**Hand-over after the visit to the toy brand**

They want a radio-controlled tracked robot that the buyer builds from plastic blocks, beams and pins. A contract factory makes it under their label, 50,000 kits a year. It is for children of eight and over, who build it by hand without tools and take it apart again.

**Character.** A grumpy robot with goggles, lit eyes and movable eyebrows. One hand is a three-barrelled gun, the other a cannon. Both must turn while it drives. The head tilts by hand at least 30° each way from its normal pose, and stays there while the robot drives.

**Driving.** Dry indoor floors and short carpet. At least 0.4 m/s on a hard floor, turning on the spot, and starting on a 10° ramp without falling over. It stops if the radio signal is lost. The 2.4 GHz handset is a separate project.

**Size.** The built robot must fit the shop display in any pose: 300 mm wide, 300 mm high, 250 mm deep. At most 1 kg with cells.

**Supply.** 9 V, from cells that any supermarket sells. Parents change them without taking the model apart. A tool must be needed, and its fastener must not get lost.

**Must fit blocks the children already own:**
- pitch 8 mm
- pin holes 4.9 mm, recessed 6.2 by 0.8 mm
- cross axles 4.7 mm over the tips
- studs 4.8 mm by 1.7 mm high
- bricks 9.6 mm and plates 3.2 mm high
- bars 3.2 mm

**Standards.** EN 71-1 and EN 62115. In the drop test the model may come apart, but no piece may break.

**Price.** They expect to pay about 20 euros a kit at the factory gate, without tooling, handset or cells. They pay for tooling separately and will watch the number of moulds.

## Design

**What the floor asks of the drive**

I size the drive at the 1 kg limit. A start on the 10° ramp needs 1.7 N against the slope. If the controller takes 0.4 s to reach full speed, it needs another 2 N. That is 1.85 N a track.

Turning on the spot scrubs the tracks sideways. The weight rests under the lower wheels, 132 mm apart. With 112 mm between the tracks and a friction of 0.5, each track would need 0.5 × 9.8 × 132 / (2 × 112) = 2.9 N. It slips at 2.45 N. Slipping lengthwise eases the sideways scrub, so the robot can still turn, but this may ask up to 2.45 N, so turning governs.

The links have a pitch of 12.7 mm and the drive sprocket has ten teeth, so its pitch radius is 20.5 mm. The ramp start then asks 0.038 N m at each sprocket, and turning up to 0.05, before friction.

A stock 130-size can motor at 9 V runs at 8,500 rpm. Two planetary stages with suns of 9 and rings of 33 teeth give 4.67² = 21.8 to 1, or 390 rpm. I rate the unit at 0.05 N m, with 0.15 at stall. Unloaded, the track runs at 0.83 m/s. At rated torque the speed falls by a third, to 0.55 m/s.

**Two motors for four moving things**

Both tracks and both hands must turn. A motor for each hand would be simple, but it adds two gearboxes, two leads and two driver channels to a 20 euro kit. I take each hand's drive from the track on its own side. The hands then turn only while the robot drives, which is what the brief asks.

This decides where the motors stand. The tracks leave 74 mm between them, so two 56 mm units cannot lie end to end across the chassis. Laid lengthwise, each would block one end of its own drive line. I stand them upright, 32 mm apart, with their outputs down. A bevel pair under each turns a lengthwise shaft that is free at both ends: the front end drives the track, and the rear end the hand.

At the rear a second bevel pair turns a riser. A pair of 16-tooth spur gears moves the drive 16 mm outward to an upright axle. A universal joint, a slanted rod and a last bevel pair bring it to the axle along the arm. The joint bends by 33°, so the hand's speed swings between 0.84 and 1.19 of the upright's each half turn. A second joint would even that out, but a spinning gun does not need it.

The bevels have 12 teeth of module 1. At stall the tooth force is 0.15 N m / 5.65 mm = 27 N. Over a face of 3.5 mm that bends the tooth to about 27 / (3.5 × 0.94 × 0.3) = 27 MPa. Acetal, which yields at about 65 MPa, takes this and runs dry. ABS would have little left for wear. A bearing stands close behind each gear, because these pairs push themselves apart.

**Tracks without a tensioner**

Each track is 32 acetal links that clip onto each other's pins. A one-piece rubber belt would grip better, but a child could not build it and it needs tension. The ramp start asks a friction of 0.38, and bare acetal gives about 0.2 to 0.3 on smooth floors, so the links need rubber pads, which the model lacks. A ten-tooth wheel at the rear and a six-tooth wheel on top complete the triangle. The top wheel carries the upper run, since nothing tensions the loop. At stall a track pulls 0.15 / 0.0205 = 7.3 N. I estimate that a link comes off at about 30 N, which still has to be tested.

**Cells in the body**

A 9 V block cannot feed two motors that take about 0.4 A each on the move. Six AA cells can. They make a block 44 mm wide and 50 mm long in two layers, and the motors already fill the chassis between the side frames. So the cells sit above the waist, in a box whose lugs also carry the shoulders. The price is a high centre of mass.

The tray slides out at the back, between the two upright axles. One M3 screw holds it, with a clip on its waisted shank so that it stays on the tray. Two plates in the tray's nose meet two springs in the box, so there is no plug to pull. A resettable fuse and the switch ride in the tray.

**A head that stays where it is put**

The head and neck weigh about 100 g by estimate. Leaned right out, that is 1 N at about 50 mm, or 0.05 N m, and a start adds less than 0.02. A plain friction hinge could hold this when new, but it loosens as it wears. I use a click hinge: the slit foot of the neck pinches a wheel of 18 flutes, in steps of 20°. I estimate that it lets go at 0.13 N m. The eyebrows turn on sprung pins, and the goggles swing on clipped bars.

**Pieces and moulds**

Nearly every piece is injection moulded. At 50,000 kits, and 3.5 million of the short pin alone, nothing else gives the grip of studs and pins at this price. Beams are parted in their middle, with 1° of draft to each side, so both faces look alike and a beam can be turned over.

- **ABS** for beams, bricks and shells. Polystyrene is cheaper, but too brittle for the drop test.
- **Acetal** for what springs or slides: pins, axles, links and most gears.
- **PA6** for the planets, which run against acetal suns.
- **Polycarbonate** for clear pieces.

I reuse moulds where I can. One frame serves both chassis sides, the chest and the shoulders. One long fairing and its mirror image cover skirt, flanks and shoulders. One arm shell makes all six panels, and one waist beam comes in two colours. That leaves 94 moulded shapes, still to be grouped into moulds.

**Leads and building order**

The receiver hangs behind the chest. Supply, motors and lights have different plugs. A motor plug pushed into the lights' socket finds its middle way dead. The motor leads run up beside the battery box, clear of the tray, and the light lead has a loop behind the neck for the tilt.

The motor units, battery box, tray, receiver and wired lamps come built from the factory, because they hold screws or solder. The child pins the motors and side frames between cross beams, then adds shafts, wheels, waist, torso, head, arms and fairings. The tray goes in next, and a parent drives its screw home; the tracks are closed last.

**Check against the brief**

- **Size: met.** About 250 of 300 mm over gun and cannon, and about 220 of 250 mm from muzzles to the back of the tracks. Height is at most about 273 of 300 mm, with the head right back and the goggles open.
- **Mass: met by estimate**, 800 g of 1 kg with cells; to be weighed with the guards.
- **Speed: 0.55 m/s at rated torque**; to be tested with real track friction and part-used cells.
- **Ramp: not met** until the links have pads. **Turning and carpet: to be tested.** Turning can take the full rated torque before friction, so the motors' heating is to be worked out. I estimate that the robot tips at 0.5 g; the ramp and a start together ask 0.38.
- **Hands turn while driving: met.**
- **Goggles, lit eyes and movable eyebrows: met.**
- **Head tilt: range met.** It clicks at 40° each way, and the stops lie at 51° back and 58° forward. The holding torque is to be tested.
- **Signal loss: to be tested.** The motor bridges switch off, but nothing brakes; if the robot rolls on down a ramp, they must short the motors.
- **9 V and cell change: met**, with one captive screw.
- **Fit with other blocks: to be tested.** Sizes are as listed, but studs are 4.84 mm and bars up to 3.3 mm for grip.
- **Hand building: no tool needed** for the child's steps; push-in and pull-out forces are to be tested.
- **EN 71-1: not met** until the drive is guarded. **With guards, EN 71-1, EN 62115 and the drop: to be tested.**
- **Price: not costed**; that must come before tooling. Two motors in place of four, a stock can and the shared moulds serve it.

Weak spots that stay open: there is no slip clutch, so a hand that is held stalls its track, and only current limits protect the motor; each hand's drive needs a clutch. The gears and axles are open to carpet fluff, which guards must keep out. The cells sit high, so the tipping point is to be worked out from weighed pieces.

Where fluff gets in, a child's fingers and hair do too, and that I do not accept: at stall a tooth nips with 27 N, and an axle winds hair in with 0.15 N m / 2.35 mm = 64 N. Before release, the gears, universal joints and bare axles need guards, which the model that follows doesn't have. Still to be worked out are their shape, with no gap that lets a finger or hair reach the drive, and how the child pins them on before the motors can run. The tightest place is beside the tray, which slides out less than 3 mm from each universal joint. The guards' mass, moulds and price come on top.

design.py (build123d, millimetres) builds the pieces and their assembly, and ends with product, the parts list, where each made piece names the folder of its shop programs. Its other words: bodies: what moves as one, the first standing still; joins: how the copies of a body hold; joints: a tree, each at 0 in the pose drawn; loops: pins that close a linkage; couples: gears, screws, belts and cables; rolls: how it runs on the floor; cables: drawn only; order: each copy with the way it comes from, and how far; show: about six seconds of the product at work; along: threaded on before the wire is fixed; yearly: how many are made in a year; spec: the ratings, loads, sizes and flows of such a product; drives: what moves each axis; tools: tool points with their payload. Part 1 of 4:

FILE: design.py
"""Tracked building-block robot: two motors drive the tracks and, through the torso, spin both hands."""
import contextlib
import functools
import math

from build123d import *


# The 8 mm beam, pin and brick system: every mating face below has that system's sizes.
PITCH = 8
HALF = PITCH / 2
PLAY = 0.2  # between neighbouring pieces, and of an axle in its hole
GRIP = 0.1  # interference of what springs: slotted pin ends and clips
CLUTCH = 0.04  # interference of what is solid: studs, bars and axles; the system's moulds hold these faces to 0.01
DRAFT = 1
SHUT_OFF = 4  # lean of the faces along which one half of a mould shuts on the other
INSIDE_R, ROOT_R = 0.6, 0.5  # in the inside corners of cases and shells, and at the roots of tubes and ribs
SNAP_ROOM = 0.25  # between a hook's barb and the edge that it catches
HOLE = 4.9
RECESS, RECESS_DEPTH = 6.2, 0.8
BEAM_W, BEAM_T = 7.4, 7.8
PIN_SHANK, PIN_BORE, PIN_COLLAR, PIN_FLATS = 4.8, 3.2, 5.9, 5.2  # the shank's play takes up the scatter of the hole pitch; sprung ridges grip
PIN_LIP, PIN_SLOT, PIN_SLOT_L, STUB_SLOT = 0.2, 1.4, 6, 2.2  # the lip stands so far beyond the hole, and only across the slot
AXLE, AXLE_ARM, AXLE_PLAY, AXLE_LAND = HOLE - PLAY, 1.8, 0.04, 0.7
BUSH_SLIT, JOINER_WEB = (1, 4.2), 3.8
JOINER_WELL, GATE_ROOM = 2.2, 0.6  # room for the stub of a gate
STUD, STUD_H = 4.8, 1.7
BRICK_H, PLATE_H, BRICK_WALL, BRICK_ROOF, BRICK_TUBE = 9.6, 3.2, 1.5, 1.2, 6.8
BAR = 3.2
BEVEL_TEETH, BEVEL_MODULE, BEVEL_TOE, BEVEL_BACK = 12, 1, 4.4, 7.9  # toe and back are measured from the apex
CORNER = BEVEL_BACK + PLAY + BEAM_W / 2  # from a bevel pair's apex to the bearing that backs each gear

# Tracks
TRACK_X, AXLE_Z = 56, 24
FRONT_Y, REAR_Y, TOP_Y, TOP_Z = -28, 104, 32, 64
TRACK_LINKS, LINK_PITCH, LINK_W = 32, 12.7, 38
LINK_UNDER, LINK_TOP, LINK_RIB = 1.3, 2.4, 3.45  # heights above the hinge line
LINK_RIB_W = 0.9
LINK_KNUCKLE, LINK_KNUCKLE_R, LINK_EYE, LINK_EYE_R, LINK_PIN, LINK_THROAT, LINK_HORN = 5, 1.9, 7.4, 2.3, 2.2, 1.7, 2.6
BIG_TEETH, BIG_DRUM, SMALL_TEETH, SMALL_DRUM = 10, 32, 6, 16
SPROCKET_W, FLANGE_T, NOTCH_PLAY, DISH_D = 15.8, 3.6, 0.6, 32

# Chassis and waist
SHAFT_X, MOTOR_Y, MOTOR_Z = 16, 32, 44
FRAME_X, FRAME_Z, RAIL_X = 32, 48, 40
FORK_BAR_Y, FORK_TIE_Y, FORK_PRONG_X, FORK_PRONG_W = -16, -8, 26, 3.8
UPRIGHT_Y, JOINT_Z = 80, 124  # the hands' drive rises here, on both sides of the battery tray
SPUR_TEETH, SPUR_BEAM_Z, SPUR_Z = 16, 80, 86  # the spur pair lies right on the beam that bears both its axles
WAIST_Z, WAIST_BACK = 96, 64
SKIRT_Y, SKIRT_Z, SKIRT_LEAN = -16, 56, 37

# Motor unit, measured up from its output face
MOTOR_W, MOTOR_D, MOTOR_H, MOTOR_FACET, MOTOR_WALL = 23.8, 31.8, 56, 5.4, 1.2
SUN, PLANET, RING, PLANET_MODULE, PLANET_FACE = 9, 12, 33, 0.6, 2.6  # two like stages
PLANET_GATE, GATE_WELL, GATE_SUNK = 2.3, 1.2, 0.4
PLANET_PIN, CARRIER_D, CARRIER_T, OUTPUT_HUB = 2.4, 16.4, 1.2, 7.6
PLANET_SEAT, PLANET_SEAT_H = 3.4, 0.4  # each planet runs on a shoulder of its pin
CASE_FLOOR, STAGE_2, STAGE_1, MOUNT_Z, CAN_Z = 7.2, 10, 14.6, 17.8, 19.5
CAN_D, CAN_FLATS, CAN_L, CAN_BOSS, CAN_BOSS_L, CAN_END_BOSS, CAN_SHAFT, CAN_SHAFT_L, CAN_TAG_Y = 20.1, 15.1, 25, 6.1, 1.6, 10, 2, 9.5, 6.6  # a stock 130 motor
MOTOR_SCREWS = [(6.5, 10.6), (-6.5, -10.6)]
CATCH_X, CATCH_Z, CATCH_W, MOTOR_LEAD_Z, MOTOR_TIE_Y = 2.6, 26, 2.2, 51, 11.9
PRY_RECESS = [(-5.5, CAN_Z), (5.5, CAN_Z), (2.5, CAN_Z + 3.5), (-2.5, CAN_Z + 3.5)]  # under each pair of windows
SCREW, PILOT = 2.2, 1.7

# Torso
CHEST_Z, SHOULDER_Z, TOP_FRAME_Y = 144, 168, 32
FAIRING_W, FAIRING_FLAT, FAIRING_DROP, FAIRING_SKIN = 24, 7, 10, 1.4
FAIRING_PIN_DEPTH, FAIRING_BOSS, FAIRING_DIMPLE = 5, (20, -12, -13), (5.2, -10)
LONG_FAIRING = [(3, 0), (24, 0), (24, -16), (17, -43), (5, -55.5), (3, -55.5), (0.1, -52.5), (0.1, -19), (3, -16)]
SHORT_FAIRING = [(2, 0), (24, 0), (24, -16), (21.5, -25), (5, -39), (2.5, -39), (0.1, -35), (0.1, -19), (2, -16)]
LONG_FAIRING_PINS, SHORT_FAIRING_PINS = (4, 20, 36), (4, 20)

# Battery box about its middle, and receiver
BOX_Y, BOX_Z = 40, 120
BOX_L, BOX_FRONT, BOX_BACK, BOX_H, BOX_WALL, BOX_CHAMFER = 60.6, -35.2, 31.6, 34.8, 1.3, 7.4
TRAY_W, TRAY_FRONT, TRAY_BACK, TRAY_H = 48, -29.6, 47.5, 30.6  # it draws out to the back, and has no lead
PARTITION_Y, PARTITION_T, EAR_Z, EAR_R, GUSSET_X = 31.3, 3.1, 20.6, 4.5, 4.4  # the tray's screw goes through an ear on its partition, between two gussets
TRAY_SCREW_L, TRAY_SCREW_WAIST, TRAY_SCREW_THREAD, INSERT_SUNK = 8, 2.3, 4.5, 0.8  # a captive M3 screw, with a DIN 6799 clip on its waist
CELL_L, CELL_D, CELL_PITCH = 50.3, 14.5, 14.8  # AA cells, IEC LR6
CONTACT_T, CONTACT_W, CARRIER_WALL, CONTACT_PEG, PEG_H = 0.4, 11.4, 1, 1.6, 1.1
TAG_OFFSET, TAG_R, TAG_HOLE, SUPPLY_WIRE = 6, 1.2, 1, 1.3  # the solder tag lies diagonally off the cell's axis, outside its can; the wire is 22 AWG
SPRING_D, SPRING_WIRE, SPRING_FITTED, SPRING_FREE = 4.8, 0.5, 4, 6.5
SWITCH_L, SWITCH_W, SWITCH_H, SWITCH_TRAVEL, SWITCH_TAGS, SWITCH_X, SWITCH_Z = 12.7, 6.9, 8, 4, 4.7, -13.4, 9
BOX_LEAD_X, DOCK_WINDOW = 14, 6.4
COVER_T, COVER_HOOK_Y, COVER_HOOK_L, COVER_WINDOW_W, COVER_WINDOW_H = 1.4, 40, 7, 5, 2.1
CABLE_TIE_BUNDLE, CABLE_TIE_W, CABLE_TIE_T = 2.4, 2.5, 1  # each relieves a twin lead where it leaves a motor
CABLE_TIE_HEAD_L, CABLE_TIE_HEAD_W, CABLE_TIE_HEAD_H = 5, 4.7, 3.6
FUSE_Y, FUSE_W, FUSE_T, FUSE_H, FUSE_LEGS, FUSE_LEG_L = 40.5, 8.9, 3, 13.5, 5.1, 3  # an RUEF135 with clipped legs; it stands under the switch
RECEIVER_L, RECEIVER_W, RECEIVER_WALL, RECEIVER_PIN_Y, RECEIVER_PIN_Z = 56, 32, 1.2, -10, 152  # on the back of the shoulders
BOARD_L, BOARD_W, BOARD_T, BOARD_Z, COVER_Z = 52, 28, 1.6, 10.4, 16.5
BOARD_HOLES, STATUS_LAMP, SOCKET_Y = [(-22, 10), (22, 10), (0, -10)], (-14.2, 11.6), -10
# JST's headers and plugs. Pitch, number of ways, the shroud's length, width and height, how far its pins lie off its middle, the board's holes, and the mated height.
HEADERS = {"Supply": (2.5, 2, 7.4, 5.75, 7, 0.5, 1, 9.8), "Motor": (2, 2, 5.9, 4.5, 6, 0.55, 0.75, 8), "Light": (2, 3, 7.9, 4.5, 6, 0.55, 0.75, 8)}  # XH, PH and PH
SOCKETS = {"supply": ("Supply", -19), "left motor": ("Motor", -8), "right motor": ("Motor", 8), "lights": ("Light", 19)}  # the kind and the middle of each
SOCKET_FLOOR, SOCKET_WALL = 1.5, 0.5

# Arms: across, along and up from the middle of the shells' front end
ARM_Z, ARM_SPLAY, ARM_L = 160, 20, 88
ARM_BRACE, ARM_BRACE_PINS = (60, 24), (60, 76)
ARM_HUBS, ARM_POST = (20, 68), 44
RAIL_A, RAIL_B, SHELL_SKIN, SHELL_CROWN = (0, 16), (16, 8), 1.3, (4, 3)
SHELL_FACE_HOLES, SHELL_EDGE_HOLES, SHELL_TROUGH_HOLES = (20, 36, 52, 68), (12, 28, 44, 60, 76), (12, 20, 28, 60, 68, 76)
YOKE_D, YOKE_GAP, YOKE_HUB, YOKE_L, YOKE_SOCKET, SPIDER_PIN = 10, 6.8, 5.5, 14.2, 7.6, 2.2
GUN_DISC_D, GUN_DISC_S, GUN_HUB_S, BARREL_L, MUZZLE_L = 24, -18, -12, 40, 12
CANNON_BASE_D, CANNON_BASE_L, CANNON_FLOOR, CANNON_RIBS, CANNON_SPIGOT = 30, 11.5, 1.4, 36, 22
CANNON_TIERS = [(0, 13.4, 12.4), (8, 11.9, 11.0), (16, 10.5, 9.5), (23, 9.0, 7.9), (30, 7.4, 6.5), (37, 6.0, 5.2)]  # start, radius there, radius at its end
CANNON_L, CANNON_MOUTH = 43, 1.5
CANNON_HOOK_L, CANNON_HOOK_W = 5, 3
CHAIN_LINKS, CHAIN_PITCH, CHAIN_W, CHAIN_R, CHAIN_PIN, CHAIN_S = 31, 6.4, 7.6, 2.3, 1.8, 28.1
CHAIN_THROAT = 1.35  # the gap between an eye's jaws

# Neck and head: across, back from the face and up from the eyes
NECK_Y, NECK_Z, NECK_L, NECK_LEAN, HEAD_NOD = 40, 176, 56, 10, 5
NECK_RANGE = (-51, 58)
NECK_EYE, NECK_SLIT, NECK_PINCH, NECK_BRACKET_X = 10, 1.2, 0.08, 16
CLICKS, CLICK_D, CLICK_W, CLICK_DEPTH, CLICK_RAMP, CLICK_AT = 18, 7.2, 7, 0.2, 38, 120  # the neck's click hinge; each jaw's tooth lies so many degrees round from the strut
HEAD_SIDE, HEAD_AXLE = 48, (27, -3)
HEAD_W = 9 * BRICK_H
RING_X, RING_BAR_Y, POST_X, POST_Z, POST_L = 2.5 * BRICK_H, 20, 29.6, 12, 5
EYE_X, EYE_D, LENS_D, LENS_SEAT, LENS_RIM, LENS_RIM_T = 24, 31.8, 15.8, 13, 17.2, 0.8
LAMP_Y, LAMP_LEGS = 8.4, 2.5
BROW_SLOPE, GOGGLE_Y, GOGGLE_H, GOGGLE_RANGE = 27, -5, 9, (-4, 125)
GOGGLE_RIM, GOGGLE_TOP = [(4, 16), (42, 16), (54, 8)], [(10, 9), (38, 9), (44, 5)]

X, Y, Z = Vector(1, 0, 0), Vector(0, 1, 0), Vector(0, 0, 1)
ON_FLOOR = (Align.CENTER, Align.CENTER, Align.MIN)
UNDER = (Align.CENTER, Align.CENTER, Align.MAX)


# ---------------------------------------------------------------- shared features
def sin(degrees):
    return math.sin(math.radians(degrees))


def cos(degrees):
    return math.cos(math.radians(degrees))


def tan(degrees):
    return math.tan(math.radians(degrees))


def polar(radius, degrees):
    return radius * cos(degrees), radius * sin(degrees)


def at(origin, x=X, y=None, z=Z):
    """The place whose x axis, and y or z axis, point as given."""
    return Plane(Vector(origin), x, z if y is None else x.cross(y)).location


def turned(vector, axis, degrees):
    return vector.rotate(Axis((0, 0, 0), axis), degrees)


def rectangle(length, width, radius=0, centre=(0, 0)):
    with BuildSketch() as outline:
        with Locations(centre):
            RectangleRounded(length, width, radius) if radius else Rectangle(length, width)
    return outline.sketch


def polygon(corners):
    with BuildSketch() as outline:
        with BuildLine():
            Polyline(*corners, close=True)
        make_face()
    return outline.sketch


def bars(paths, width=BEAM_W):
    """The outline of round-ended bars along their centre lines."""
    with BuildSketch() as outline:
        for path in paths:
            for a, b in zip(path, path[1:]):
                SlotCenterPoint(((a[0] + b[0]) / 2, (a[1] + b[1]) / 2), b, width)
    return outline.sketch


def drafted(sketch, height, angle=DRAFT, base=0):
    """A sketch raised from z = base (lowered, if the height is negative) with its walls leaning in."""
    with BuildPart() as block:
        extrude(sketch, abs(height), dir=Z)
        draft([f for f in block.faces() if abs(f.normal_at().Z) < 0.5], Plane.XY, angle)
    return Pos(0, 0, base) * (block.part if height > 0 else block.part.mirror(Plane.XY))


def rounded_room(sketch, height, angle=DRAFT, base=0):
    """A drafted room whose walls run into its floor, at the far end, with a radius."""
    with BuildPart() as room:
        add(drafted(sketch, height, angle, base))
        fillet(room.edges().group_by(Axis.Z)[-1 if height > 0 else 0], INSIDE_R)
    return room.part


def slab(sketch, thickness=BEAM_T, angle=DRAFT):
    """A flat body that is parted in its middle."""
    with BuildPart() as flat:
        add(drafted(sketch, thickness / 2, angle))
        mirror(about=Plane.XY)
    return flat.part


def prism(sketch, plane, start, end):
    """A sketch laid on a plane and drawn along its normal from start to end."""
    with BuildPart() as block:
        extrude(plane.offset(start) * sketch, end - start, dir=plane.z_dir)
    return block.part


def lathed(profile, axis=Axis.Z):
    """A round body from its half section: (radius, z) about Z, or (x, radius) about X."""
    with BuildPart() as round_body:
        with BuildSketch(Plane.XZ):
            add(polygon(profile))
        revolve(axis=axis)
    return round_body.part


def barrel(diameter=BEAM_W, length=BEAM_T):
    r, lean = diameter / 2, length / 2 * tan(DRAFT)
    return lathed([(0, -length / 2), (r - lean, -length / 2), (r, 0), (r - lean, length / 2), (0, length / 2)])


def post(diameter, start, end):
    """A drafted round post, or the core of a hole, that narrows from z = start to z = end."""
    return lathed([(0, start), (diameter / 2, start), (diameter / 2 - abs(end - start) * tan(0.7), end), (0, end)])


def peg(diameter, start, end, lead=0.2):
    """A gripping stud with a lead-in at its tip."""
    back = math.copysign(lead, start - end)
    return lathed([(0, start), (diameter / 2, start), (diameter / 2, end + back), (diameter / 2 - lead, end), (0, end)])


def eye(radius, reach):
    """The outline of a lug: round about the origin, and straight for reach along +y."""
    with BuildSketch() as outline:
        Circle(radius)
        Rectangle(2 * radius, reach, align=(Align.CENTER, Align.MIN))
    return outline.sketch


def clip_mouth(bore, throat):
    """A bore with a throat toward -x, which flares to lead its pin in."""
    with BuildSketch() as opening:
        Circle(bore / 2)
        add(polygon([(0, throat / 2), (-bore / 2, throat / 2), (-2 * bore, throat / 2 + bore / 2), (-2 * bore, -throat / 2 - bore / 2), (-bore / 2, -throat / 2), (0, -throat / 2)]))
    return opening.sketch


def hook_taper(profile, barb, width):
    """A hook's side view, drawn out across y: it has that width at z = barb, and is wider toward its root."""
    low, high = min(z for _, z in profile), max(z for _, z in profile)
    half = lambda z: width / 2 + (barb - z) * tan(SHUT_OFF)
    with BuildPart() as tapered:
        add(prism(polygon(profile), Plane.XZ, -2 * width, 2 * width))
        add(prism(polygon([(-half(low), low), (half(low), low), (half(high), high), (-half(high), high)]), Plane.YZ, -HALF, HALF), mode=Mode.INTERSECT)
    return tapered.part


def snap_hook(reach, width):
    """A tapered arm that rises from z = 0; its barb points to +x, and catches an edge at z = reach."""
    barb = reach + SNAP_ROOM
    return hook_taper([(-1.5, 0), (-0.1, 0), (0, barb), (0.55, barb), (0.55, barb + 0.4), (-0.2, barb + 1.8), (-1.15, barb + 1.8)], barb, width)


def under_barb(reach, width, floor):
    """The notch in the floor beside a hook and the room up to its barb, which a wedge of the mould fills."""
    barb = reach + SNAP_ROOM
    return hook_taper([(-0.1 - 0.1 * floor / barb, -floor), (1.2 + (barb + floor) * tan(SHUT_OFF), -floor), (1.2, barb), (0, barb)], barb, width)


@functools.cache
def pin_hole(far_recess=True, flare=0):
    """The system's hole along z, with a recess for a pin's collar or lip and a lead-in at each end."""
    r, floor = HOLE / 2, BEAM_T / 2 - RECESS_DEPTH
    mouth = [(r + flare, floor - 0.2), (r + 0.1, floor), (RECESS / 2 - 0.1, floor), (RECESS / 2 + 0.03, floor + 1.3), (0, floor + 1.3)]
    far = [(a, -z) for a, z in reversed(mouth)] if far_recess else [(0, -floor - 0.05), (r, -floor - 0.05)]
    return lathed(far + ([(r, -0.3)] if flare else []) + mouth)


@functools.cache
def cross(across, arm):
    with BuildSketch() as section:
        Rectangle(across, arm)
        Rectangle(arm, across)
        Circle(across / 2, mode=Mode.INTERSECT)
        fillet([v for v in section.vertices() if math.hypot(v.X, v.Y) < arm], 0.3)
    return section.sketch


@functools.cache
def axle_socket(depth, land=3 * AXLE_LAND):
    """A cross hole from its floor at z = 0. It clears the axle, but for two lands that grip the tips on the y axis."""
    grip, ramp = (AXLE - CLUTCH) / 2, 0.9
    lands = polygon([(-grip, 0), (grip, 0), (grip, land), (grip + 0.2, land + ramp), (HALF, land + ramp), (HALF, PITCH + 1), (-HALF, PITCH + 1), (-HALF, land + ramp), (-grip - 0.2, land + ramp), (-grip, land)])
    with BuildPart() as hole:
        add(drafted(cross(AXLE + AXLE_PLAY, AXLE_ARM + AXLE_PLAY), depth + 0.02, -0.6))
        add(prism(lands, Plane.YZ, -HALF, HALF), mode=Mode.INTERSECT)
        with Locations((0, 0, depth)):
            add(lathed([(0, -1.3), (1.3, -1.3), (1.8, 0.02), (0, 0.02)]))  # lead-in
    return hole.part


@functools.cache
def axle_hole(length=BEAM_T):
    """A cross hole right through, along z about its middle."""
    with BuildPart() as hole:
        add(axle_socket(length / 2, AXLE_LAND))
        mirror(about=Plane.XY)
    return hole.part


def toothed(teeth, root, flank):
    """A gear's outline with a tooth on +x; flank is three (radius, half angle of the tooth) from foot to tip."""
    with BuildSketch() as outline:
        with BuildLine():
            for k in range(teeth):
                middle, foot = k * 360 / teeth, flank[0][1]
                for hand in (-1, 1):
                    ThreePointArc(*[polar(r, middle + hand * half) for r, half in flank])
                    if root < flank[0][0]:
                        Line(polar(root, middle + hand * foot), polar(flank[0][0], middle + hand * foot))
                Line(*[polar(flank[2][0], middle + hand * flank[2][1]) for hand in (-1, 1)])
                Line(polar(root, middle + foot), polar(root, middle + 360 / teeth - foot))
        make_face()
    return outline.sketch


@functools.cache
def spur(teeth, addendum=0.85, dedendum=1.1, backlash=0.06, module=PLANET_MODULE):
    """Stub involute teeth, with a pressure angle of 25 degrees."""
    pitch = teeth * module / 2
    base, root, tip = pitch * cos(25), pitch - dedendum * module, pitch + addendum * module
    involute = lambda r: math.tan(math.acos(base / r)) - math.acos(base / r)
    foot = max(base, root)
    return toothed(teeth, root, [(r, 90 / teeth + math.degrees(involute(pitch) - involute(r) - backlash / 2 / pitch)) for r in (foot, (foot + tip) / 2, tip)])


# ---------------------------------------------------------------- beams and frames
def row(count, start=(0, 0), step=(PITCH, 0)):
    return [(start[0] + k * step[0], start[1] + k * step[1]) for k in range(count)]


def layout(paths, holes, side=(), cored=()):
    """A beam's centre lines, the holes through its flat, its cross holes as (x, y, way out), and where it is cored out."""
    return {"paths": paths, "holes": holes, "side": list(side), "cored": list(cored)}


def straight(count, side=()):
    holes = row(count)
    return layout([[holes[0], holes[-1]]], [h for k, h in enumerate(holes) if k not in side], [(*holes[k], 0, 1) for k in side])


ARM_OUT, ARM_BACK = Vector(cos(ARM_SPLAY), sin(ARM_SPLAY)), Vector(-sin(ARM_SPLAY), cos(ARM_SPLAY))
ARM_FRONT = Vector(*ARM_BRACE, ARM_Z) + ARM_OUT * RAIL_A[1] - ARM_BACK * ARM_BRACE_PINS[0]
BRACE_REAR = tuple(Vector(ARM_BRACE) + ARM_BACK * (ARM_BRACE_PINS[1] - ARM_BRACE_PINS[0]))[:2]
JOINT_OFFSET = Vector(FRAME_X, UPRIGHT_Y, JOINT_Z) - ARM_FRONT
TAIL_S = JOINT_OFFSET.dot(ARM_BACK)  # where the slanted axle meets the arm's
ROD_SLANT = math.degrees(math.atan2(-JOINT_OFFSET.dot(ARM_OUT), -JOINT_OFFSET.Z))
TAIL_L = TAIL_S - ARM_L - 3 * HALF
TAIL_PIN = polar(PITCH, -90 - ROD_SLANT)
BULKHEAD_LUGS = (-FRAME_X, -SHAFT_X, SHAFT_X, FRAME_X)

BEAMS = {
    **{f"Beam {count}": straight(count) for count in (3, 4, 5, 7, 9, 11)},
    "Cross block": straight(2, [1]),
    "Bent beam": layout([[(0, 0), (64, 0), (64, 16)]], row(9) + row(2, (64, PITCH), (0, PITCH))),
    "Side rail": layout([[(FRONT_Y, 0), (REAR_Y, 0)]], [(y, 0) for y in (FRONT_Y, *range(FORK_BAR_Y, REAR_Y + 1, PITCH)) if y != UPRIGHT_Y], [(UPRIGHT_Y, 0, 0, 1)], [((FRONT_Y + FORK_BAR_Y) / 2, 0)]),
    "Neck strut": layout([[(0, 0), (NECK_L, 0)]], [(s, 0) for s in (8, 24, 40, 48)], [(16, 0, 0, 1), (32, 0, 0, 1)]),
    "Neck bracket": layout([[(-16, -PITCH), (0, -PITCH), (0, PITCH)]], row(3, (-16, -PITCH)), [(0, PITCH, -1, 0)]),
    "Frame": layout([[(-24, -16), (24, -16), (24, 16), (-24, 16), (-24, -16)]], [(x, y) for x in (-24, -8, 8, 24) for y in (-16, 16)],
                    [(x, 16 * k, 0, k) for x in (-16, 0, 16) for k in (-1, 1)] + [(24 * k, y, k, 0) for y in (-8, 0, 8) for k in (-1, 1)]),
    "Bulkhead": layout([[(-FRAME_X, 0), (FRAME_X, 0)]] + [[(x, 0), (x, PITCH)] for x in BULKHEAD_LUGS], row(9, (-FRAME_X, 0)) + [(x, PITCH) for x in BULKHEAD_LUGS]),
    "Gear corner": layout([[(0, CORNER), (CORNER, CORNER), (CORNER, 0)], [(CORNER, PITCH), (16, PITCH)]], [], [(0, CORNER, 0, 1), (CORNER, 0, 1, 0), (16, PITCH, 1, 0)], [(7, CORNER)]),
    "Gear fork": layout([[(-24, 0), (24, 0), (24, FORK_BAR_Y), (-24, FORK_BAR_Y), (-24, 0)], [(0, 0), (0, FORK_BAR_Y)]],
                        [(x, y) for x in (-24, 0, 24) for y in (0, FORK_BAR_Y)] + [(0, FORK_TIE_Y), (-8, FORK_BAR_Y), (8, FORK_BAR_Y)],
                        [(x, 0, 0, 1) for x in (-SHAFT_X, -8, 8, SHAFT_X)] + [(24 * k, FORK_TIE_Y, k, 0) for k in (-1, 1)], [(0, FRONT_Y + 5.8)]),
    "Tee beam": layout([[(-16, 0), (16, 0)], [(0, 0), (0, PITCH)]], row(5, (-16, 0)) + [(0, PITCH)]),
    "Waist post": layout([[(FRAME_X, 16), (FRAME_X, 24), (RAIL_X, 24), (RAIL_X, 56)]], [(FRAME_X, 16), (FRAME_X, 24)] + row(5, (RAIL_X, 24), (0, PITCH))),
    "Waist beam": layout([[(8, 0), (24, 0), (RAIL_X, 16), (RAIL_X, WAIST_BACK), (FRAME_X, UPRIGHT_Y)]],
                         row(3, (8, 0)) + row(2, (29.3, 5.3), (5.4, 5.4)) + row(7, (RAIL_X, 16), (0, PITCH)) + row(2, (FRAME_X, UPRIGHT_Y), (HALF, -PITCH))),
    "Skirt bracket": layout([[(0, FRAME_Z), (0, SKIRT_Z), (SKIRT_Y, SKIRT_Z)]], row(3, (SKIRT_Y, SKIRT_Z)), [(0, FRAME_Z, 1, 0)]),
    "Shoulder brace": layout([[(RAIL_X, 16), (RAIL_X, 48)], [(RAIL_X, 24), ARM_BRACE, BRACE_REAR, (RAIL_X, 40)]],
                             row(5, (RAIL_X, 16), (0, PITCH)) + [(50, 24), ARM_BRACE, BRACE_REAR, (47.3, 39.5), (57.3, 31.5)]),
    "Tail beam": layout([[(0, -16), (0, 16)], [(0, 0), TAIL_PIN]], [(0, -16), (0, 0), (0, 8), (0, 16), TAIL_PIN], cored=[(0.7, -10.4)]),
    "Tail bracket": layout([[(0, 0), (0, CORNER), (TAIL_L, CORNER)], [(TAIL_L - CORNER, CORNER), (TAIL_L - CORNER, 0)]], [(TAIL_L - CORNER, CORNER)],
                           [(0, 0, -1, 0), (0, 8, -1, 0), (TAIL_L - CORNER, 0, 1, 0), (TAIL_L, CORNER, 0, 1)], [(TAIL_L - 6, CORNER), (TAIL_L - CORNER, CORNER / 2)]),
    "Arm hub": layout([[(0, -PITCH), (0, PITCH)], [(0, 0), (-PITCH, 0)]], [(0, 0), (0, -PITCH), (0, PITCH), (-PITCH, 0)]),
}


def cross_hole_place(x, y, dx, dy):
    return at((x, y), Vector(dx, dy).cross(Z), z=Vector(dx, dy))


@functools.cache
def cross_hole_coring():
    """About a cross hole along y: the pockets that leave its tube in view, and the far recess, which is open along the pull."""
    with BuildPart() as coring:
        add(drafted(rectangle(5.6, 3.6), -1.4, base=BEAM_T / 2 + 0.2))
        Cylinder(3.45, PITCH, rotation=(90, 0, 0), mode=Mode.SUBTRACT)
        add(drafted(rectangle(RECESS - PLAY, 1, centre=(0, RECESS_DEPTH - BEAM_T / 2 - 0.5)), HALF, -DRAFT))
        mirror(about=Plane.XY)
    return coring.part


@functools.cache
def beam(name, extra=None):
    plan = BEAMS[name]
    with BuildSketch() as outline:
        add(bars(plan["paths"]))
        if extra:
            add(extra)
        for x, y, dx, dy in plan["side"]:  # an end that holds a cross hole is square
            if any((x, y) in (path[0], path[-1]) for path in plan["paths"]):
                add(rectangle(BEAM_T if dy else BEAM_W, BEAM_W if dy else BEAM_T, 0.4, (x, y)))
    with BuildPart() as part:
        add(slab(outline.sketch))
        if plan["holes"]:
            with Locations(*plan["holes"]):
                add(pin_hole(), mode=Mode.SUBTRACT)
        for point in plan["cored"]:
            with Locations(at(point, z=Z), at(point, z=-Z)):
                add(post(3, HALF, 0.8), mode=Mode.SUBTRACT)
        if plan["side"]:
            with Locations(*[at((x, y), Vector(dx, dy).cross(Z)) for x, y, dx, dy in plan["side"]]):
                add(cross_hole_coring(), mode=Mode.SUBTRACT)
            with Locations(*[cross_hole_place(*hole) for hole in plan["side"]]):
                add(pin_hole(False), mode=Mode.SUBTRACT)
    return part.part


def make_spacer():
    with BuildPart() as part:
        add(barrel())
        add(pin_hole(), mode=Mode.SUBTRACT)
    return part.part


def make_beam_3():
    return beam("Beam 3")


def make_beam_4():
    return beam("Beam 4")


def make_beam_5():
    return beam("Beam 5")


def make_beam_7():
    return beam("Beam 7")


def make_beam_9():
    return beam("Beam 9")


def make_beam_11():
    return beam("Beam 11")


def make_cross_block():
    return beam("Cross block")


def make_bent_beam():
    """Bears both axles of the spur pair"""
    return beam("Bent beam")


def make_side_rail():
    """Bears the front and the rear axle of one track next to their wheels."""
    return beam("Side rail")


def make_frame():
    return beam("Frame")


def make_bulkhead():
    return beam("Bulkhead")


def make_gear_corner():
    """Bears both axles of a bevel pair right behind their gears, and is pinned to a bulkhead"""
    return beam("Gear corner")


def make_tee_beam():
    return beam("Tee beam")


def make_waist_post():
    return beam("Waist post")


def make_waist_beam():
    """Its tail bears the upright axle right under the universal joint"""
    return beam("Waist beam")


def make_skirt_bracket():
    return beam("Skirt bracket")


def make_shoulder_brace():
    return beam("Shoulder brace")


def make_tail_beam():
    return beam("Tail beam")


def make_tail_bracket():
    return beam("Tail bracket")


def make_gear_fork():
    """Carries both lengthwise shafts, and the front axles' inner ends in three prongs; it is pinned to the bulkhead and to both side rails"""
    reach = FORK_BAR_Y - FRONT_Y + HALF
    with BuildSketch() as prongs:
        with Locations((0, FORK_BAR_Y - reach / 2)):
            RectangleRounded(BEAM_W, reach, 0.5)
            with Locations((-FORK_PRONG_X, 0), (FORK_PRONG_X, 0)):
                RectangleRounded(FORK_PRONG_W, reach, 0.5)
    with BuildPart() as part:
        add(beam("Gear fork", prongs.sketch))
        with Locations((0, FRONT_Y)):
            Cylinder(HOLE / 2, 2 * FRAME_X, rotation=(0, 90, 0), mode=Mode.SUBTRACT)
        with Locations((-SHAFT_X, FORK_BAR_Y), (SHAFT_X, FORK_BAR_Y)):
            Cylinder(HOLE / 2, PITCH, rotation=(90, 0, 0), mode=Mode.SUBTRACT)
    return part.part


def click_vee():
    """A flute of the click wheel, or the tooth that lies in it, on +x."""
    tip, deep = CLICK_D / 2 - CLICK_DEPTH, 2 * CLICK_DEPTH
    return polygon([(tip, 0), (tip + deep, -deep / tan(CLICK_RAMP)), (tip + deep, deep / tan(CLICK_RAMP))])


def make_neck_strut():
    """Its foot is slit into two jaws that pinch the click wheel, each with a tooth that lies in a flute"""
    with BuildSketch() as foot:
        Circle(NECK_EYE / 2)
    r, end = (CLICK_D - NECK_PINCH) / 2, BEAM_T / 2
    with BuildPart() as part:
        add(beam("Neck strut", foot.sketch))
        add(lathed([(0, -end), (r + 0.15, -end), (r + 0.04, 0.4 - end), (r, 0), (r + 0.04, end - 0.4), (r + 0.15, end), (0, end)]), mode=Mode.SUBTRACT)
        add(slab(rectangle(HALF, NECK_SLIT, centre=(-NECK_EYE / 2, 0)), PITCH, -DRAFT), mode=Mode.SUBTRACT)
        with Locations(Rot(0, 0, CLICK_AT), Rot(0, 0, -CLICK_AT)):
            add(slab(click_vee(), BEAM_T - 1, 0.6))
        with Locations(Location((NECK_L, 0, 0), (0, 0, NECK_LEAN + HEAD_NOD))):
            add(axle_hole(), mode=Mode.SUBTRACT)
    return part.part


def make_neck_bracket():
    """Holds the neck's axle fast, and carries a shoulder fairing"""
    with BuildPart() as part:
        add(beam("Neck bracket"))
        add(axle_hole(), mode=Mode.SUBTRACT)
    return part.part


def make_click_wheel():
    """A fluted bush; the neck stands at a click as drawn"""
    with BuildPart() as part:
        with BuildSketch():
            Circle(CLICK_D / 2)
            with PolarLocations(0, CLICKS, 90 - NECK_LEAN):
                add(click_vee(), mode=Mode.SUBTRACT)
        extrude(amount=CLICK_W / 2, both=True)  # narrower than the strut, so the gate's stub clears the bush
        add(axle_hole(CLICK_W), mode=Mode.SUBTRACT)
    return part.part


@functools.cache
def pin_stub():
    """A sprung pin end along +x that is moulded onto another piece; it has no bore, so its slot is wider."""
    with BuildPart() as stub:
        add(lathed([(-0.8, 0), (-0.8, PIN_COLLAR / 2 - 0.3), *pin_end(PITCH)[1:], (PITCH - 0.1, 0)], Axis.X))
        add(pin_beads(PITCH))
        add(pin_slot(PITCH - PIN_SLOT_L - 0.8, 2 * PITCH, STUB_SLOT), mode=Mode.SUBTRACT)
    return stub.part


def make_arm_hub():
    """Bears the arm's axle, and holds the three shells on its pins"""
    with BuildPart() as part:
        add(beam("Arm hub"))
        with PolarLocations(3 * HALF, 3, 90, 270):
            add(pin_stub())
    return part.part


# ---------------------------------------------------------------- pins, axles, bushes and gears
def pin_end(length):
    """Half section from the collar to the tip, along x."""
    r = PIN_SHANK / 2
    return [(0.8, PIN_COLLAR / 2), (0.8, r), (length - 0.5, r), (length - 0.1, r - 0.3)]


def crescents(start, crest, end, rise):
    """Two beads that stand rise beyond the hole on the y axis. Each is the shank's own circle, set off that way, so it passes the hole once its prong has sprung back by rise."""
    r, shift = PIN_SHANK / 2, rise + (HOLE - PIN_SHANK) / 2
    bead = lathed([(start, 0), (start, r - shift - 0.04), (crest[0], r), (crest[1], r), (end, r - shift - 0.1), (end, 0)], Axis.X)
    with BuildPart() as beads:
        with Locations((0, shift)):
            add(bead)
        split(bisect_by=Plane.XZ.offset(-0.4), keep=Keep.BOTTOM)
        mirror(about=Plane.XZ)
    return beads.part


def pin_beads(length):
    """On each prong a ridge that grips the hole, and the lip, with a nose of 38 degrees and a back of 49."""
    edge = length - RECESS_DEPTH - 0.1
    with BuildPart() as beads:
        add(crescents(length - 4.2, (length - 3.6, edge - 0.5), edge - 0.2, GRIP / 2))
        add(crescents(edge - 0.05, (edge + PIN_LIP, edge + PIN_LIP + 0.1), length - 0.15, PIN_LIP))
    return beads.part


def pin_slot(start, end, width=PIN_SLOT):
    return prism(bars([[(start + width / 2, 0), (end - width / 2, 0)]], width), Plane.XY, -HALF, HALF)


def collar_flats():
    """Two flats, no higher than the lips, keep the gate's stub off the recess"""
    return [prism(rectangle(2, 1, centre=(0, way * (PIN_FLATS + 1) / 2)), Plane.XY, -HALF, HALF) for way in (-1, 1)]


def friction_pin(left, right):
    """A pin along x with its collar at the origin. An end goes in with about 10 N and comes out with about 15."""
    profile = [(-x, r) for x, r in reversed(pin_end(left))] + pin_end(right)
    with BuildPart() as part:
        add(lathed([(0.1 - left, 0), *profile, (right - 0.1, 0)], Axis.X))
        add(collar_flats(), mode=Mode.SUBTRACT)
        for length, turn in ((left, 180), (right, 0)):
            with Locations(Rot(0, 0, turn)):
                add(pin_beads(length))
                add(pin_slot(length - PIN_SLOT_L, length + HALF), mode=Mode.SUBTRACT)
                if length > PITCH:  # the middle length grips with a ring, which a window lets spring
                    shank, ring = PIN_SHANK / 2, (HOLE + CLUTCH / 2) / 2
                    add(lathed([(HALF - 1.4, 0), (HALF - 1.4, shank), (HALF - 0.7, ring), (HALF + 1.3, ring), (HALF + 2, shank), (HALF + 2, 0)], Axis.X))
                    add(pin_slot(1.2, PITCH - 0.4), mode=Mode.SUBTRACT)
        Cylinder(PIN_BORE / 2, 2 * (left + right), rotation=(0, 90, 0), mode=Mode.SUBTRACT)
    return part.part


@functools.cache
def make_pin():
    return friction_pin(PITCH, PITCH)


@functools.cache
def make_long_pin():
    return friction_pin(PITCH, 2 * PITCH)


def half_pin(collar_end):
    """One sprung end toward -x, and the collar as far as collar_end."""
    with BuildPart() as part:
        add(make_pin())
        split(bisect_by=Plane.YZ.offset(collar_end), keep=Keep.BOTTOM)
    return part.part


def make_stud_pin():
    with BuildPart() as part:
        add(half_pin(0))
        r = (STUD + CLUTCH) / 2
        add(lathed([(0, PIN_BORE / 2), (0, r), (STUD_H - 0.1, r), (STUD_H, r - 0.1), (STUD_H, PIN_BORE / 2)], Axis.X))
    return part.part


def axle(length):
    """A cross axle along z about its middle, with a lead-in at both ends."""
    r, end = AXLE / 2, length / 2
    with BuildPart() as part:
        extrude(cross(AXLE, AXLE_ARM), end, both=True)
        add(lathed([(0, -end), (r - 0.5, -end), (r + 0.1, 0.6 - end), (r + 0.1, end - 0.6), (r - 0.5, end), (0, end)]), mode=Mode.INTERSECT)
    return part.part


def lying_axle(studs):
    with BuildPart() as part:
        with Locations(Rot(0, 90, 0)):
            add(axle(studs * PITCH - PLAY))
    return part.part


def make_axle_pin():
    with BuildPart() as part:
        add(half_pin(0))
        add(lathed([(-0.8, 0), (-0.8, PIN_COLLAR / 2), (0.1, PIN_COLLAR / 2), (0.1, 0)], Axis.X))
        add(collar_flats(), mode=Mode.SUBTRACT)
        with Locations(Location((HALF - 0.3, 0, 0), (0, 90, 0))):
            add(axle(PITCH + 0.2))
    return part.part


def make_axle_3():
    return lying_axle(3)


def make_axle_4():
    return lying_axle(4)


def make_axle_5():
    return lying_axle(5)


def make_axle_6():
    return lying_axle(6)


def make_axle_8():
    return lying_axle(8)


def make_axle_10():
    return lying_axle(10)


def make_bush():
    """Slit behind two arms of its cross, so that it springs."""
    r, end = BEAM_W / 2, BEAM_T / 2
    with BuildPart() as part:
        half = [(r - 0.35, 0), (r - 0.35, end - 1.8), (r - 0.15, end - 1.3), (r - 0.15, end), (0, end)]
        add(lathed([(a, -z) for a, z in reversed(half[1:])] + half[1:]))
        add(axle_hole(), mode=Mode.SUBTRACT)
        Box(PITCH, *BUSH_SLIT, mode=Mode.SUBTRACT)
    return part.part


def make_half_bush():
    with BuildPart() as part:
        add(barrel(BEAM_W - PLAY, HALF - PLAY))
        add(axle_hole(HALF - PLAY), mode=Mode.SUBTRACT)
    return part.part


def make_axle_joiner():
    """Both axles are pushed home against the web in its middle; a well in each face takes the stub of an axle's gate"""
    length = 2 * PITCH - PLAY
    with BuildPart() as part:
        add(barrel(BEAM_W - PLAY, length))
        with Locations(at((0, 0, JOINER_WEB / 2)), at((0, 0, -JOINER_WEB / 2), z=-Z)):
            add(axle_socket((length - JOINER_WEB) / 2), mode=Mode.SUBTRACT)
            add(post(JOINER_WELL, 0, -GATE_ROOM), mode=Mode.SUBTRACT)
    return part.part


def make_bevel_gear():
    """A mitre gear with spherical involute teeth; the apex of its pitch cone is the origin."""
    pitch_r = BEVEL_TEETH * BEVEL_MODULE / 2
    step = math.atan2(BEVEL_MODULE, pitch_r * math.sqrt(2))
    cone, base = math.pi / 4, math.asin(sin(45) * cos(20))
    involute = lambda g: math.acos(min(1, math.cos(g) / math.cos(base))) / math.sin(base) - math.acos(min(1, math.tan(base) / math.tan(g)))
    cones = (base, (base + cone + 0.9 * step) / 2, cone + 0.9 * step)
    halves = [90 / BEVEL_TEETH + math.degrees(involute(cone) - involute(g) - 0.1 / pitch_r) for g in cones]
    heel, tip_r = BEVEL_BACK - 1, pitch_r + 0.7 * BEVEL_MODULE
    with BuildPart() as part:
        loft([Pos(0, 0, z) * toothed(BEVEL_TEETH, z * math.tan(cone - 1.2 * step), [(z * math.tan(g), h) for g, h in zip(cones, halves)]) for z in (BEVEL_TOE, heel)], ruled=True)
        Cylinder(tip_r, PITCH, align=ON_FLOOR, mode=Mode.INTERSECT)
        add(lathed([(0, heel), (tip_r + 0.1, heel), (tip_r + 0.1, BEVEL_BACK - 0.2), (tip_r - 0.1, BEVEL_BACK), (0, BEVEL_BACK)]))
        with Locations((0, 0, (BEVEL_TOE + BEVEL_BACK) / 2)):
            add(axle_hole(BEVEL_BACK - BEVEL_TOE), mode=Mode.SUBTRACT)
    return part.part


def make_spur_gear():
    """Module 1, recessed on both faces between its hub and its rim"""
    face = HALF - PLAY
    with BuildPart() as part:
        extrude(spur(SPUR_TEETH, 0.95, 1.2, 0.15, BEVEL_MODULE), face / 2, dir=Z)
        add(lathed([(3.7, 1), (5.6, 1), (5.7, face / 2), (3.6, face / 2)]), mode=Mode.SUBTRACT)
        mirror(about=Plane.XY)
        add(axle_hole(face), mode=Mode.SUBTRACT)
    return part.part


def make_joint_yoke():
    """Half of a universal joint: its centre is the origin and its axle lies along x"""
    tip = SPIDER_PIN / 2 + 1.5
    with BuildPart() as part:
        add(lathed([(-tip, 0), (-tip, YOKE_D / 2), (YOKE_HUB + 1, YOKE_D / 2), (YOKE_HUB + 3, BEAM_W / 2), (YOKE_L, BEAM_W / 2), (YOKE_L, 0)], Axis.X))
        with BuildSketch(Plane.XZ):
            add(eye(tip, YOKE_HUB), rotation=-90)
            add(rectangle(YOKE_L - YOKE_HUB, YOKE_D + 1, centre=((YOKE_L + YOKE_HUB) / 2, 0)))
        extrude(amount=PITCH, both=True, mode=Mode.INTERSECT)
        add(slab(rectangle(2 * YOKE_HUB, YOKE_GAP), YOKE_D + 1, -DRAFT), mode=Mode.SUBTRACT)
        add(prism(clip_mouth(SPIDER_PIN + PLAY, SPIDER_PIN - 0.6), Plane.XZ, -PITCH, PITCH), mode=Mode.SUBTRACT)
        with Locations(at((YOKE_L - YOKE_SOCKET, 0, 0), Y, z=X)):
            add(axle_socket(YOKE_SOCKET), mode=Mode.SUBTRACT)
    return part.part


def make_joint_spider():
    with BuildPart() as part:
        Box(YOKE_GAP - PLAY, 3, 3)
        Box(3, YOKE_GAP - PLAY, 3)
        Cylinder(SPIDER_PIN / 2, YOKE_D - PLAY, rotation=(90, 0, 0))
        Cylinder(SPIDER_PIN / 2, YOKE_D - PLAY, rotation=(0, 90, 0))
    return part.part


def make_angle_connector():
    with BuildPart() as part:
        add(barrel())
        add(lathed([(0, 0), (0, 3.45), (3 * HALF - 0.1, 3.45), (3 * HALF - 0.1, 0)], Axis.X))
        add(pin_hole(), mode=Mode.SUBTRACT)
        with Locations(at((HALF, 0, 0), Y, z=X)):
            add(axle_socket(PITCH - 0.1, 4 * AXLE_LAND), mode=Mode.SUBTRACT)
    return part.part


# ---------------------------------------------------------------- tracks and chain
def pitch_radius(teeth):
    return LINK_PITCH / 2 / sin(180 / teeth)


def link_eye_mouth():
    """The bore is set back, so that a pin that is pulled into the throat lies on the hinge line: the taut track has the sprocket's pitch."""
    seated = lambda diameter: math.sqrt(diameter**2 - LINK_THROAT**2) / 2
    return Pos(seated(LINK_PIN + PLAY) - seated(LINK_PIN), 0) * clip_mouth(LINK_PIN + PLAY, LINK_THROAT)


def make_track_link():
    """Its two eyes lie on the x axis and clip over the pins of the link before it; the tread faces +z."""
    middle, notch = LINK_PITCH / 2, LINK_EYE_R + 0.4
    with BuildPart() as part:
        with BuildSketch(Plane.XY.offset(LINK_UNDER)):
            add(rectangle(LINK_W, LINK_PITCH - 0.8, 0.6, (0, middle)))
            add(rectangle(2 * (LINK_KNUCKLE + PLAY), 2 * notch), mode=Mode.SUBTRACT)
            add(rectangle(2 * (LINK_EYE + PLAY), 2 * notch, centre=(0, LINK_PITCH)), mode=Mode.SUBTRACT)
        extrude(amount=LINK_TOP - LINK_UNDER)
        with BuildSketch(mode=Mode.PRIVATE) as tread:
            with Locations((0, middle)):
                with GridLocations(0, 6.2, 1, 2):
                    Rectangle(LINK_W, LINK_RIB_W)
                with GridLocations(2 * PITCH, 0, 2, 1):
                    Circle(3.4)
                with GridLocations(LINK_W / 2 + 1.9, 0, 2, 1):
                    Rectangle(LINK_W / 2 - 1.9, LINK_RIB_W)
            for x, y in ((LINK_KNUCKLE + PLAY + LINK_RIB_W / 2, 1.9), (LINK_KNUCKLE - LINK_RIB_W / 2, LINK_PITCH - 2.3)):  # short ribs run out to the eyes and the knuckle
                with Locations((-x, y), (x, y)):
                    Rectangle(LINK_RIB_W, 2)
        with BuildPart(mode=Mode.PRIVATE) as ribs:
            add(prism(tread.sketch, Plane.XY, LINK_TOP, LINK_RIB))
            ends = [(-LINK_W / 2, LINK_TOP), (LINK_W / 2, LINK_TOP), (LINK_W / 2 - 1, LINK_RIB), (1 - LINK_W / 2, LINK_RIB)]
            add(prism(polygon(ends), Plane.XZ, -LINK_PITCH, 0), mode=Mode.INTERSECT)
        add(ribs.part)
        with Locations((0, middle, 0)):
            add(lathed([(0, LINK_TOP), (2.2, LINK_TOP), (1.6, LINK_TOP + 0.6), (0, LINK_TOP + 0.8)]))
        with Locations((0, middle)):  # the wheels' flange runs between two horns
            with GridLocations(FLANGE_T + 2 * PLAY + LINK_HORN, 0, 2, 1):
                add(drafted(rectangle(LINK_HORN, 1.3), -2.9, base=LINK_UNDER))
        with BuildSketch(Plane.YZ):  # the knuckle and its tongue, whose upright face takes the teeth in reverse
            with Locations((LINK_PITCH, 0)):
                Circle(LINK_KNUCKLE_R)
            face = LINK_PITCH - LINK_KNUCKLE_R
            add(polygon([(LINK_PITCH, 0), (LINK_PITCH, LINK_KNUCKLE_R), (LINK_PITCH - 1.2, LINK_TOP), (face - 1, LINK_TOP), (face - 1, LINK_UNDER), (face - 0.05, LINK_UNDER), (face, 0)]))
        extrude(amount=LINK_KNUCKLE, both=True)
        with Locations((0, LINK_PITCH, 0)):
            Cylinder(LINK_PIN / 2, 2 * LINK_EYE, rotation=(0, 90, 0))
        with BuildSketch() as lug:
            Circle(LINK_EYE_R)
            add(polygon([(0.8, -2.1), (3.7, LINK_UNDER), (3.7, 2), (0.8, 2)]))
            add(link_eye_mouth(), mode=Mode.SUBTRACT)
        add(prism(lug.sketch, Plane.YZ, LINK_KNUCKLE + PLAY, LINK_EYE))
        add(prism(lug.sketch, Plane.YZ, -LINK_EYE, -LINK_KNUCKLE - PLAY))
        with Locations((-PITCH, middle, 2), (PITCH, middle, 2)):
            Cylinder(HOLE / 2, 4, mode=Mode.SUBTRACT)
    return part.part


def sprocket_notch(teeth):
    """It seats a knuckle on the pitch circle, and opens toward +x; each flank stands square to the link that it pulls."""
    lean = 180 / teeth + 3
    floor = NOTCH_PLAY / 2 + LINK_KNUCKLE_R * tan(45 - lean / 2)
    mouth = floor + (LINK_KNUCKLE_R + 2) * tan(lean)
    with BuildSketch() as notch:
        add(polygon([(-LINK_KNUCKLE_R, -floor), (2, -mouth), (2, mouth), (-LINK_KNUCKLE_R, floor)]))
        fillet(notch.vertices().group_by(Axis.X)[0], LINK_KNUCKLE_R)
    return notch.sketch


def sprocket(teeth, drum):
    """A notched flange round a drum; one notch lies on +x. The teeth rise past the hinge line to the links' plates, and their bevelled rim leads the horns in."""
    rim, end = pitch_radius(teeth) * cos(180 / teeth) + LINK_UNDER - PLAY / 2, SPROCKET_W / 2
    large = teeth == BIG_TEETH
    with BuildPart() as part:
        add(lathed([(0, 0), (rim, 0), (rim, FLANGE_T / 2 - 0.7), (rim - 1.5, FLANGE_T / 2), (drum / 2, FLANGE_T / 2), (drum / 2 - 0.1, end), (0, end)]))
        add(lathed([(BEAM_W / 2, 0.8), (drum / 2 - 1.7, 0.8), (drum / 2 - 1.55, end), (BEAM_W / 2 - 0.15, end)]), mode=Mode.SUBTRACT)
        if large:
            with PolarLocations((BEAM_W + drum) / 4 - 0.8, 6, 30):
                add(drafted(rectangle((drum - BEAM_W) / 2, 1.2), HALF, base=0.7))  # ribs between hub and drum
        with BuildSketch():
            with PolarLocations(pitch_radius(teeth), teeth):
                add(sprocket_notch(teeth))
        extrude(amount=HALF, mode=Mode.SUBTRACT)
        mirror(about=Plane.XY)
        add(axle_hole(SPROCKET_W), mode=Mode.SUBTRACT)
        if large:
            with PolarLocations(PITCH + 1, 6):
                Cylinder(HOLE / 2, HALF, mode=Mode.SUBTRACT)
    return part.part


def make_large_sprocket():
    return sprocket(BIG_TEETH, BIG_DRUM)


def make_small_sprocket():
    return sprocket(SMALL_TEETH, SMALL_DRUM)

def make_wheel_dish():
    r, high = DISH_D / 2, HALF - PLAY
    with BuildPart() as part:
        with BuildSketch(Plane.XZ):
            with BuildLine():
                Polyline((HALF, high), (0, high), (0, 0), (3.5, 0), (3.6, high - 1.3))
                RadiusArc((3.6, high - 1.3), (r - 1.3, 0), 50)
                Polyline((r - 1.3, 0), (r, 0), (r, 1))
                RadiusArc((HALF, high), (r, 1), 50)
            make_face()
        revolve(axis=Axis.Z)
        with Locations((0, 0, high / 2)):
            add(axle_hole(high), mode=Mode.SUBTRACT)
    return part.part


def make_chain_link():
    """The outer cheeks clip over the pins on the inner cheeks of the link before."""
    side, cheek, web = CHAIN_W / 2, 1.05, CHAIN_PITCH / 2
    with BuildSketch() as outer:
        add(eye(CHAIN_R, web + 0.6), rotation=-90)
        add(clip_mouth(CHAIN_PIN + PLAY, CHAIN_THROAT), mode=Mode.SUBTRACT)
    with BuildSketch() as inner:
        with Locations((CHAIN_PITCH, 0)):
            add(eye(CHAIN_R, web + 0.6), rotation=90)
    with BuildPart() as part:
        add(prism(outer.sketch, Plane.YZ, side - cheek, side))
        add(prism(inner.sketch, Plane.YZ, side - 2 * cheek - PLAY, side - cheek - PLAY))
        mirror(about=Plane.YZ)
        with Locations((0, web, 0)):
            Box(CHAIN_W, 1.2, 2 * CHAIN_R)
        with Locations((0, CHAIN_PITCH, 0)):
            Cylinder(CHAIN_PIN / 2, CHAIN_W, rotation=(0, 90, 0))
    return part.part


# ---------------------------------------------------------------- fairings and arm shells
def under_fairing(depth, margin=0):
    """All that lies deeper than depth under a fairing's curved face, which is flat along the pinned edge."""
    radius = ((FAIRING_W - FAIRING_FLAT) ** 2 + FAIRING_DROP**2) / (2 * FAIRING_DROP)
    with BuildSketch() as section:
        with Locations((FAIRING_FLAT, -radius)):
            Circle(radius - depth)
        add(polygon([(-20, -depth), (FAIRING_FLAT, -depth), (FAIRING_FLAT, -40), (-20, -40)]))
    return prism(section.sketch, Plane.XZ, -1 - margin, 57 + margin)


def fairing(outline, pins):
    """The face looks along +z, the pinned edge lies at x = 0 and the tip points to -y."""
    u, v, w = FAIRING_BOSS
    notch = outline[0][0]
    with BuildPart() as part:
        add(prism(polygon(outline), Plane.XY, -FAIRING_DROP - 0.9, 1))
        add(under_fairing(FAIRING_SKIN), mode=Mode.SUBTRACT)
        add(drafted(polygon([(notch + 0.2, -0.2), (FAIRING_W - 1.2, -0.2), (FAIRING_W - 1.2, -1.7), (notch + 0.2, -1.7)]), -9.5))  # end wall
        add(drafted(rectangle(1.5, -outline[-3][1] - 20, centre=(1.05, outline[-3][1] / 2 - 9.5)), -6))  # edge wall
        with Locations((u, v, 0)):
            add(lathed([(0, 0), (4.9, 0), (4.75, w + 2.6), (0, w + 2.6)]))
        add(under_fairing(0), mode=Mode.INTERSECT)
        add(prism(polygon(outline), Plane.XY, -20, 1), mode=Mode.INTERSECT)
        with Locations((*FAIRING_DIMPLE, 1.6)):
            Sphere(2, rotation=(90, 0, 0), mode=Mode.SUBTRACT)
        with Locations((u, v, w)):
            add(post(BEAM_T - 0.1, BEAM_T / 2, -BEAM_T / 2))
            add(post(BEAM_W + 0.2, 14, BEAM_T / 2), mode=Mode.SUBTRACT)  # scallop
            add(pin_hole(), mode=Mode.SUBTRACT)
        for along in pins:
            with Locations((0, -along, -FAIRING_PIN_DEPTH)):
                add(hanging_lug(0.15, PITCH - RECESS_DEPTH - 0.1, FAIRING_PIN_DEPTH - 1))
            with Locations(at((HALF, -along, -FAIRING_PIN_DEPTH), Y, z=-X)):
                add(pin_hole(False), mode=Mode.SUBTRACT)
    return part.part


@functools.cache
def hanging_lug(start, end, reach, radius=BEAM_W / 2):
    """A round-bottomed lug along x that hangs by reach from the wall above it, with draft on all sides."""
    with BuildPart() as lug:
        add(prism(eye(radius, reach), Plane.YZ, start - 1, end + 1))
        add(drafted(rectangle(end - start, 2 * radius - 0.02, centre=((start + end) / 2, 0)), -reach - radius - 0.1, 0.7, reach), mode=Mode.INTERSECT)
    return lug.part


def mirrored(part, plane=Plane.YZ):
    with BuildPart() as other:
        add(part.mirror(plane))
    return other.part


@functools.cache
def make_long_fairing():
    return fairing(LONG_FAIRING, LONG_FAIRING_PINS)


def make_long_fairing_mirrored():
    return mirrored(make_long_fairing())


@functools.cache
def make_short_fairing():
    return fairing(SHORT_FAIRING, SHORT_FAIRING_PINS)


def make_short_fairing_mirrored():
    return mirrored(make_short_fairing())


TROUGHS = [[(RAIL_B[0], s - ARM_L / 2) for s in ends] for ends in (SHELL_TROUGH_HOLES[0:3:2], SHELL_TROUGH_HOLES[3::2])]


def shell_section(depth, bottom):
    """What lies deeper than depth under an arm shell's skin, down to bottom."""
    r = BEAM_T / 2 - depth
    crown = math.dist(SHELL_CROWN, RAIL_B) + r
    slope = math.degrees(math.atan2(RAIL_B[1] - SHELL_CROWN[1], RAIL_B[0] - SHELL_CROWN[0]))
    top, corner = RAIL_A[1] + r, 2.2 - depth
    meet = tuple(Vector(SHELL_CROWN) + Vector(polar(crown, slope)))[:2]
    with BuildSketch() as section:
        with BuildLine():
            RadiusArc((-r, top - corner), (corner - r, top), corner)
            Line((corner - r, top), (SHELL_CROWN[0], top))
            RadiusArc((SHELL_CROWN[0], top), meet, crown)
            RadiusArc(meet, (RAIL_B[0] + r, RAIL_B[1]), r)
            Polyline((RAIL_B[0] + r, RAIL_B[1]), (RAIL_B[0] + r, bottom), (-r, bottom), (-r, top - corner))
        make_face()
    return section.sketch


def shell_end_pocket():
    with BuildSketch() as pocket:
        add(shell_section(SHELL_SKIN, 0))
        add(bars([[RAIL_A, RAIL_B]], 1.4), mode=Mode.SUBTRACT)
        add(polygon([(-5, 18.5), (21, 5.5), (21, -1), (-5, -1)]), mode=Mode.SUBTRACT)
        with Locations(RAIL_A, RAIL_B):
            Circle(BEAM_T / 2 + 0.4, mode=Mode.SUBTRACT)
    return pocket.sketch.faces().sort_by(SortBy.AREA)[-1]


@functools.cache
def make_arm_shell():
    """A curved panel along y; the arm's axle would run on the y axis, and its two rails carry the holes."""
    along, r = Plane.XZ, BEAM_T / 2  # this plane's normal is -y
    middle = ARM_L / 2
    with BuildSketch() as skin:
        add(shell_section(0, 0))
        add(shell_section(SHELL_SKIN, 0), mode=Mode.SUBTRACT)
        add(rectangle(60, 2 * RAIL_B[1]), mode=Mode.SUBTRACT)
        add(rectangle(PITCH + 1, 2 * RAIL_A[1]), mode=Mode.SUBTRACT)
    with BuildSketch() as end:
        add(shell_section(0.3, 0))
        add(polygon([(-5, RAIL_A[1]), (1.5, RAIL_A[1] - 1.6), (RAIL_B[0], RAIL_B[1] - 0.8), (21, RAIL_B[1]), (21, -1), (-5, -1)]), mode=Mode.SUBTRACT)
        with Locations(RAIL_A, RAIL_B):
            Circle(r - 0.1)
    with BuildPart() as part:
        for trough in TROUGHS:
            inner, outer = sorted(trough, key=lambda end: abs(end[1]))
            add(drafted(bars([[inner, (outer[0], math.copysign(middle - 7, outer[1]))]], 10.2), -9, base=RAIL_B[1] + 11.5))
        add(prism(shell_section(0.3, 0), along, -middle, middle), mode=Mode.INTERSECT)
        add(prism(skin.sketch, along, 0.1 - middle, middle - 0.1))
        fillet(part.edges(Select.NEW), INSIDE_R)  # the troughs' walls run into the skin
        for way in (-1, 1):
            with BuildPart(mode=Mode.PRIVATE) as block:
                add(prism(end.sketch, along, *sorted((way * (middle - 0.1), way * (middle - PITCH)))))
                add(drafted(rectangle(60, 10, centre=(8, -way * (middle - 2))), -18, 0.7, 20), mode=Mode.INTERSECT)
            add(block.part)
        for trough in TROUGHS:
            add(drafted(bars([trough], BEAM_T), 9, -DRAFT, RAIL_B[1] + r), mode=Mode.SUBTRACT)
            add(drafted(bars([trough]), -BEAM_T, 0.7, RAIL_B[1] + r))
        add(drafted(rectangle(5.4, SHELL_EDGE_HOLES[-1] - SHELL_EDGE_HOLES[0]), -6.5, base=RAIL_A[1] + r - 1))  # a rib ties the lugs together
        for s in SHELL_FACE_HOLES:
            with Locations((0, s - middle, 0)):
                add(post(BEAM_W, RAIL_A[1] + r - 1, RAIL_A[1] - r))
        for s in SHELL_EDGE_HOLES:
            with Locations((0, s - middle, RAIL_A[1])):
                add(hanging_lug(0.1 - r, r - RECESS_DEPTH, r - 1))
        with Locations(*[(0, s - middle, RAIL_A[1]) for s in SHELL_FACE_HOLES], *[(RAIL_B[0], s - middle, RAIL_B[1]) for s in SHELL_TROUGH_HOLES]):
            add(pin_hole(), mode=Mode.SUBTRACT)
        for s in SHELL_EDGE_HOLES:
            with Locations(at((0, s - middle, RAIL_A[1]), Y, z=-X)):
                add(pin_hole(False), mode=Mode.SUBTRACT)
            add(drafted(rectangle(1.1, 5.8, centre=(r - 0.3, s - middle)), -HALF, -DRAFT, RAIL_A[1] + 2.8), mode=Mode.SUBTRACT)  # room for a lip
        for way in (-1, 1):
            for x, z in (RAIL_A, RAIL_B):
                with Locations(at((x, way * (middle - HALF), z), z=way * Y)):
                    add(pin_hole(False), mode=Mode.SUBTRACT)
                add(prism(Pos(x, z) * Rot(0, 0, 180) * eye(2.8, 5), along, *sorted((way * (middle - 7), way * (middle - 8.1)))), mode=Mode.SUBTRACT)
            with Locations(at((0, way * (middle - 0.1), 0), z=-Y)):
                add(drafted(shell_end_pocket(), way * 5.5), mode=Mode.SUBTRACT)
    return part.part
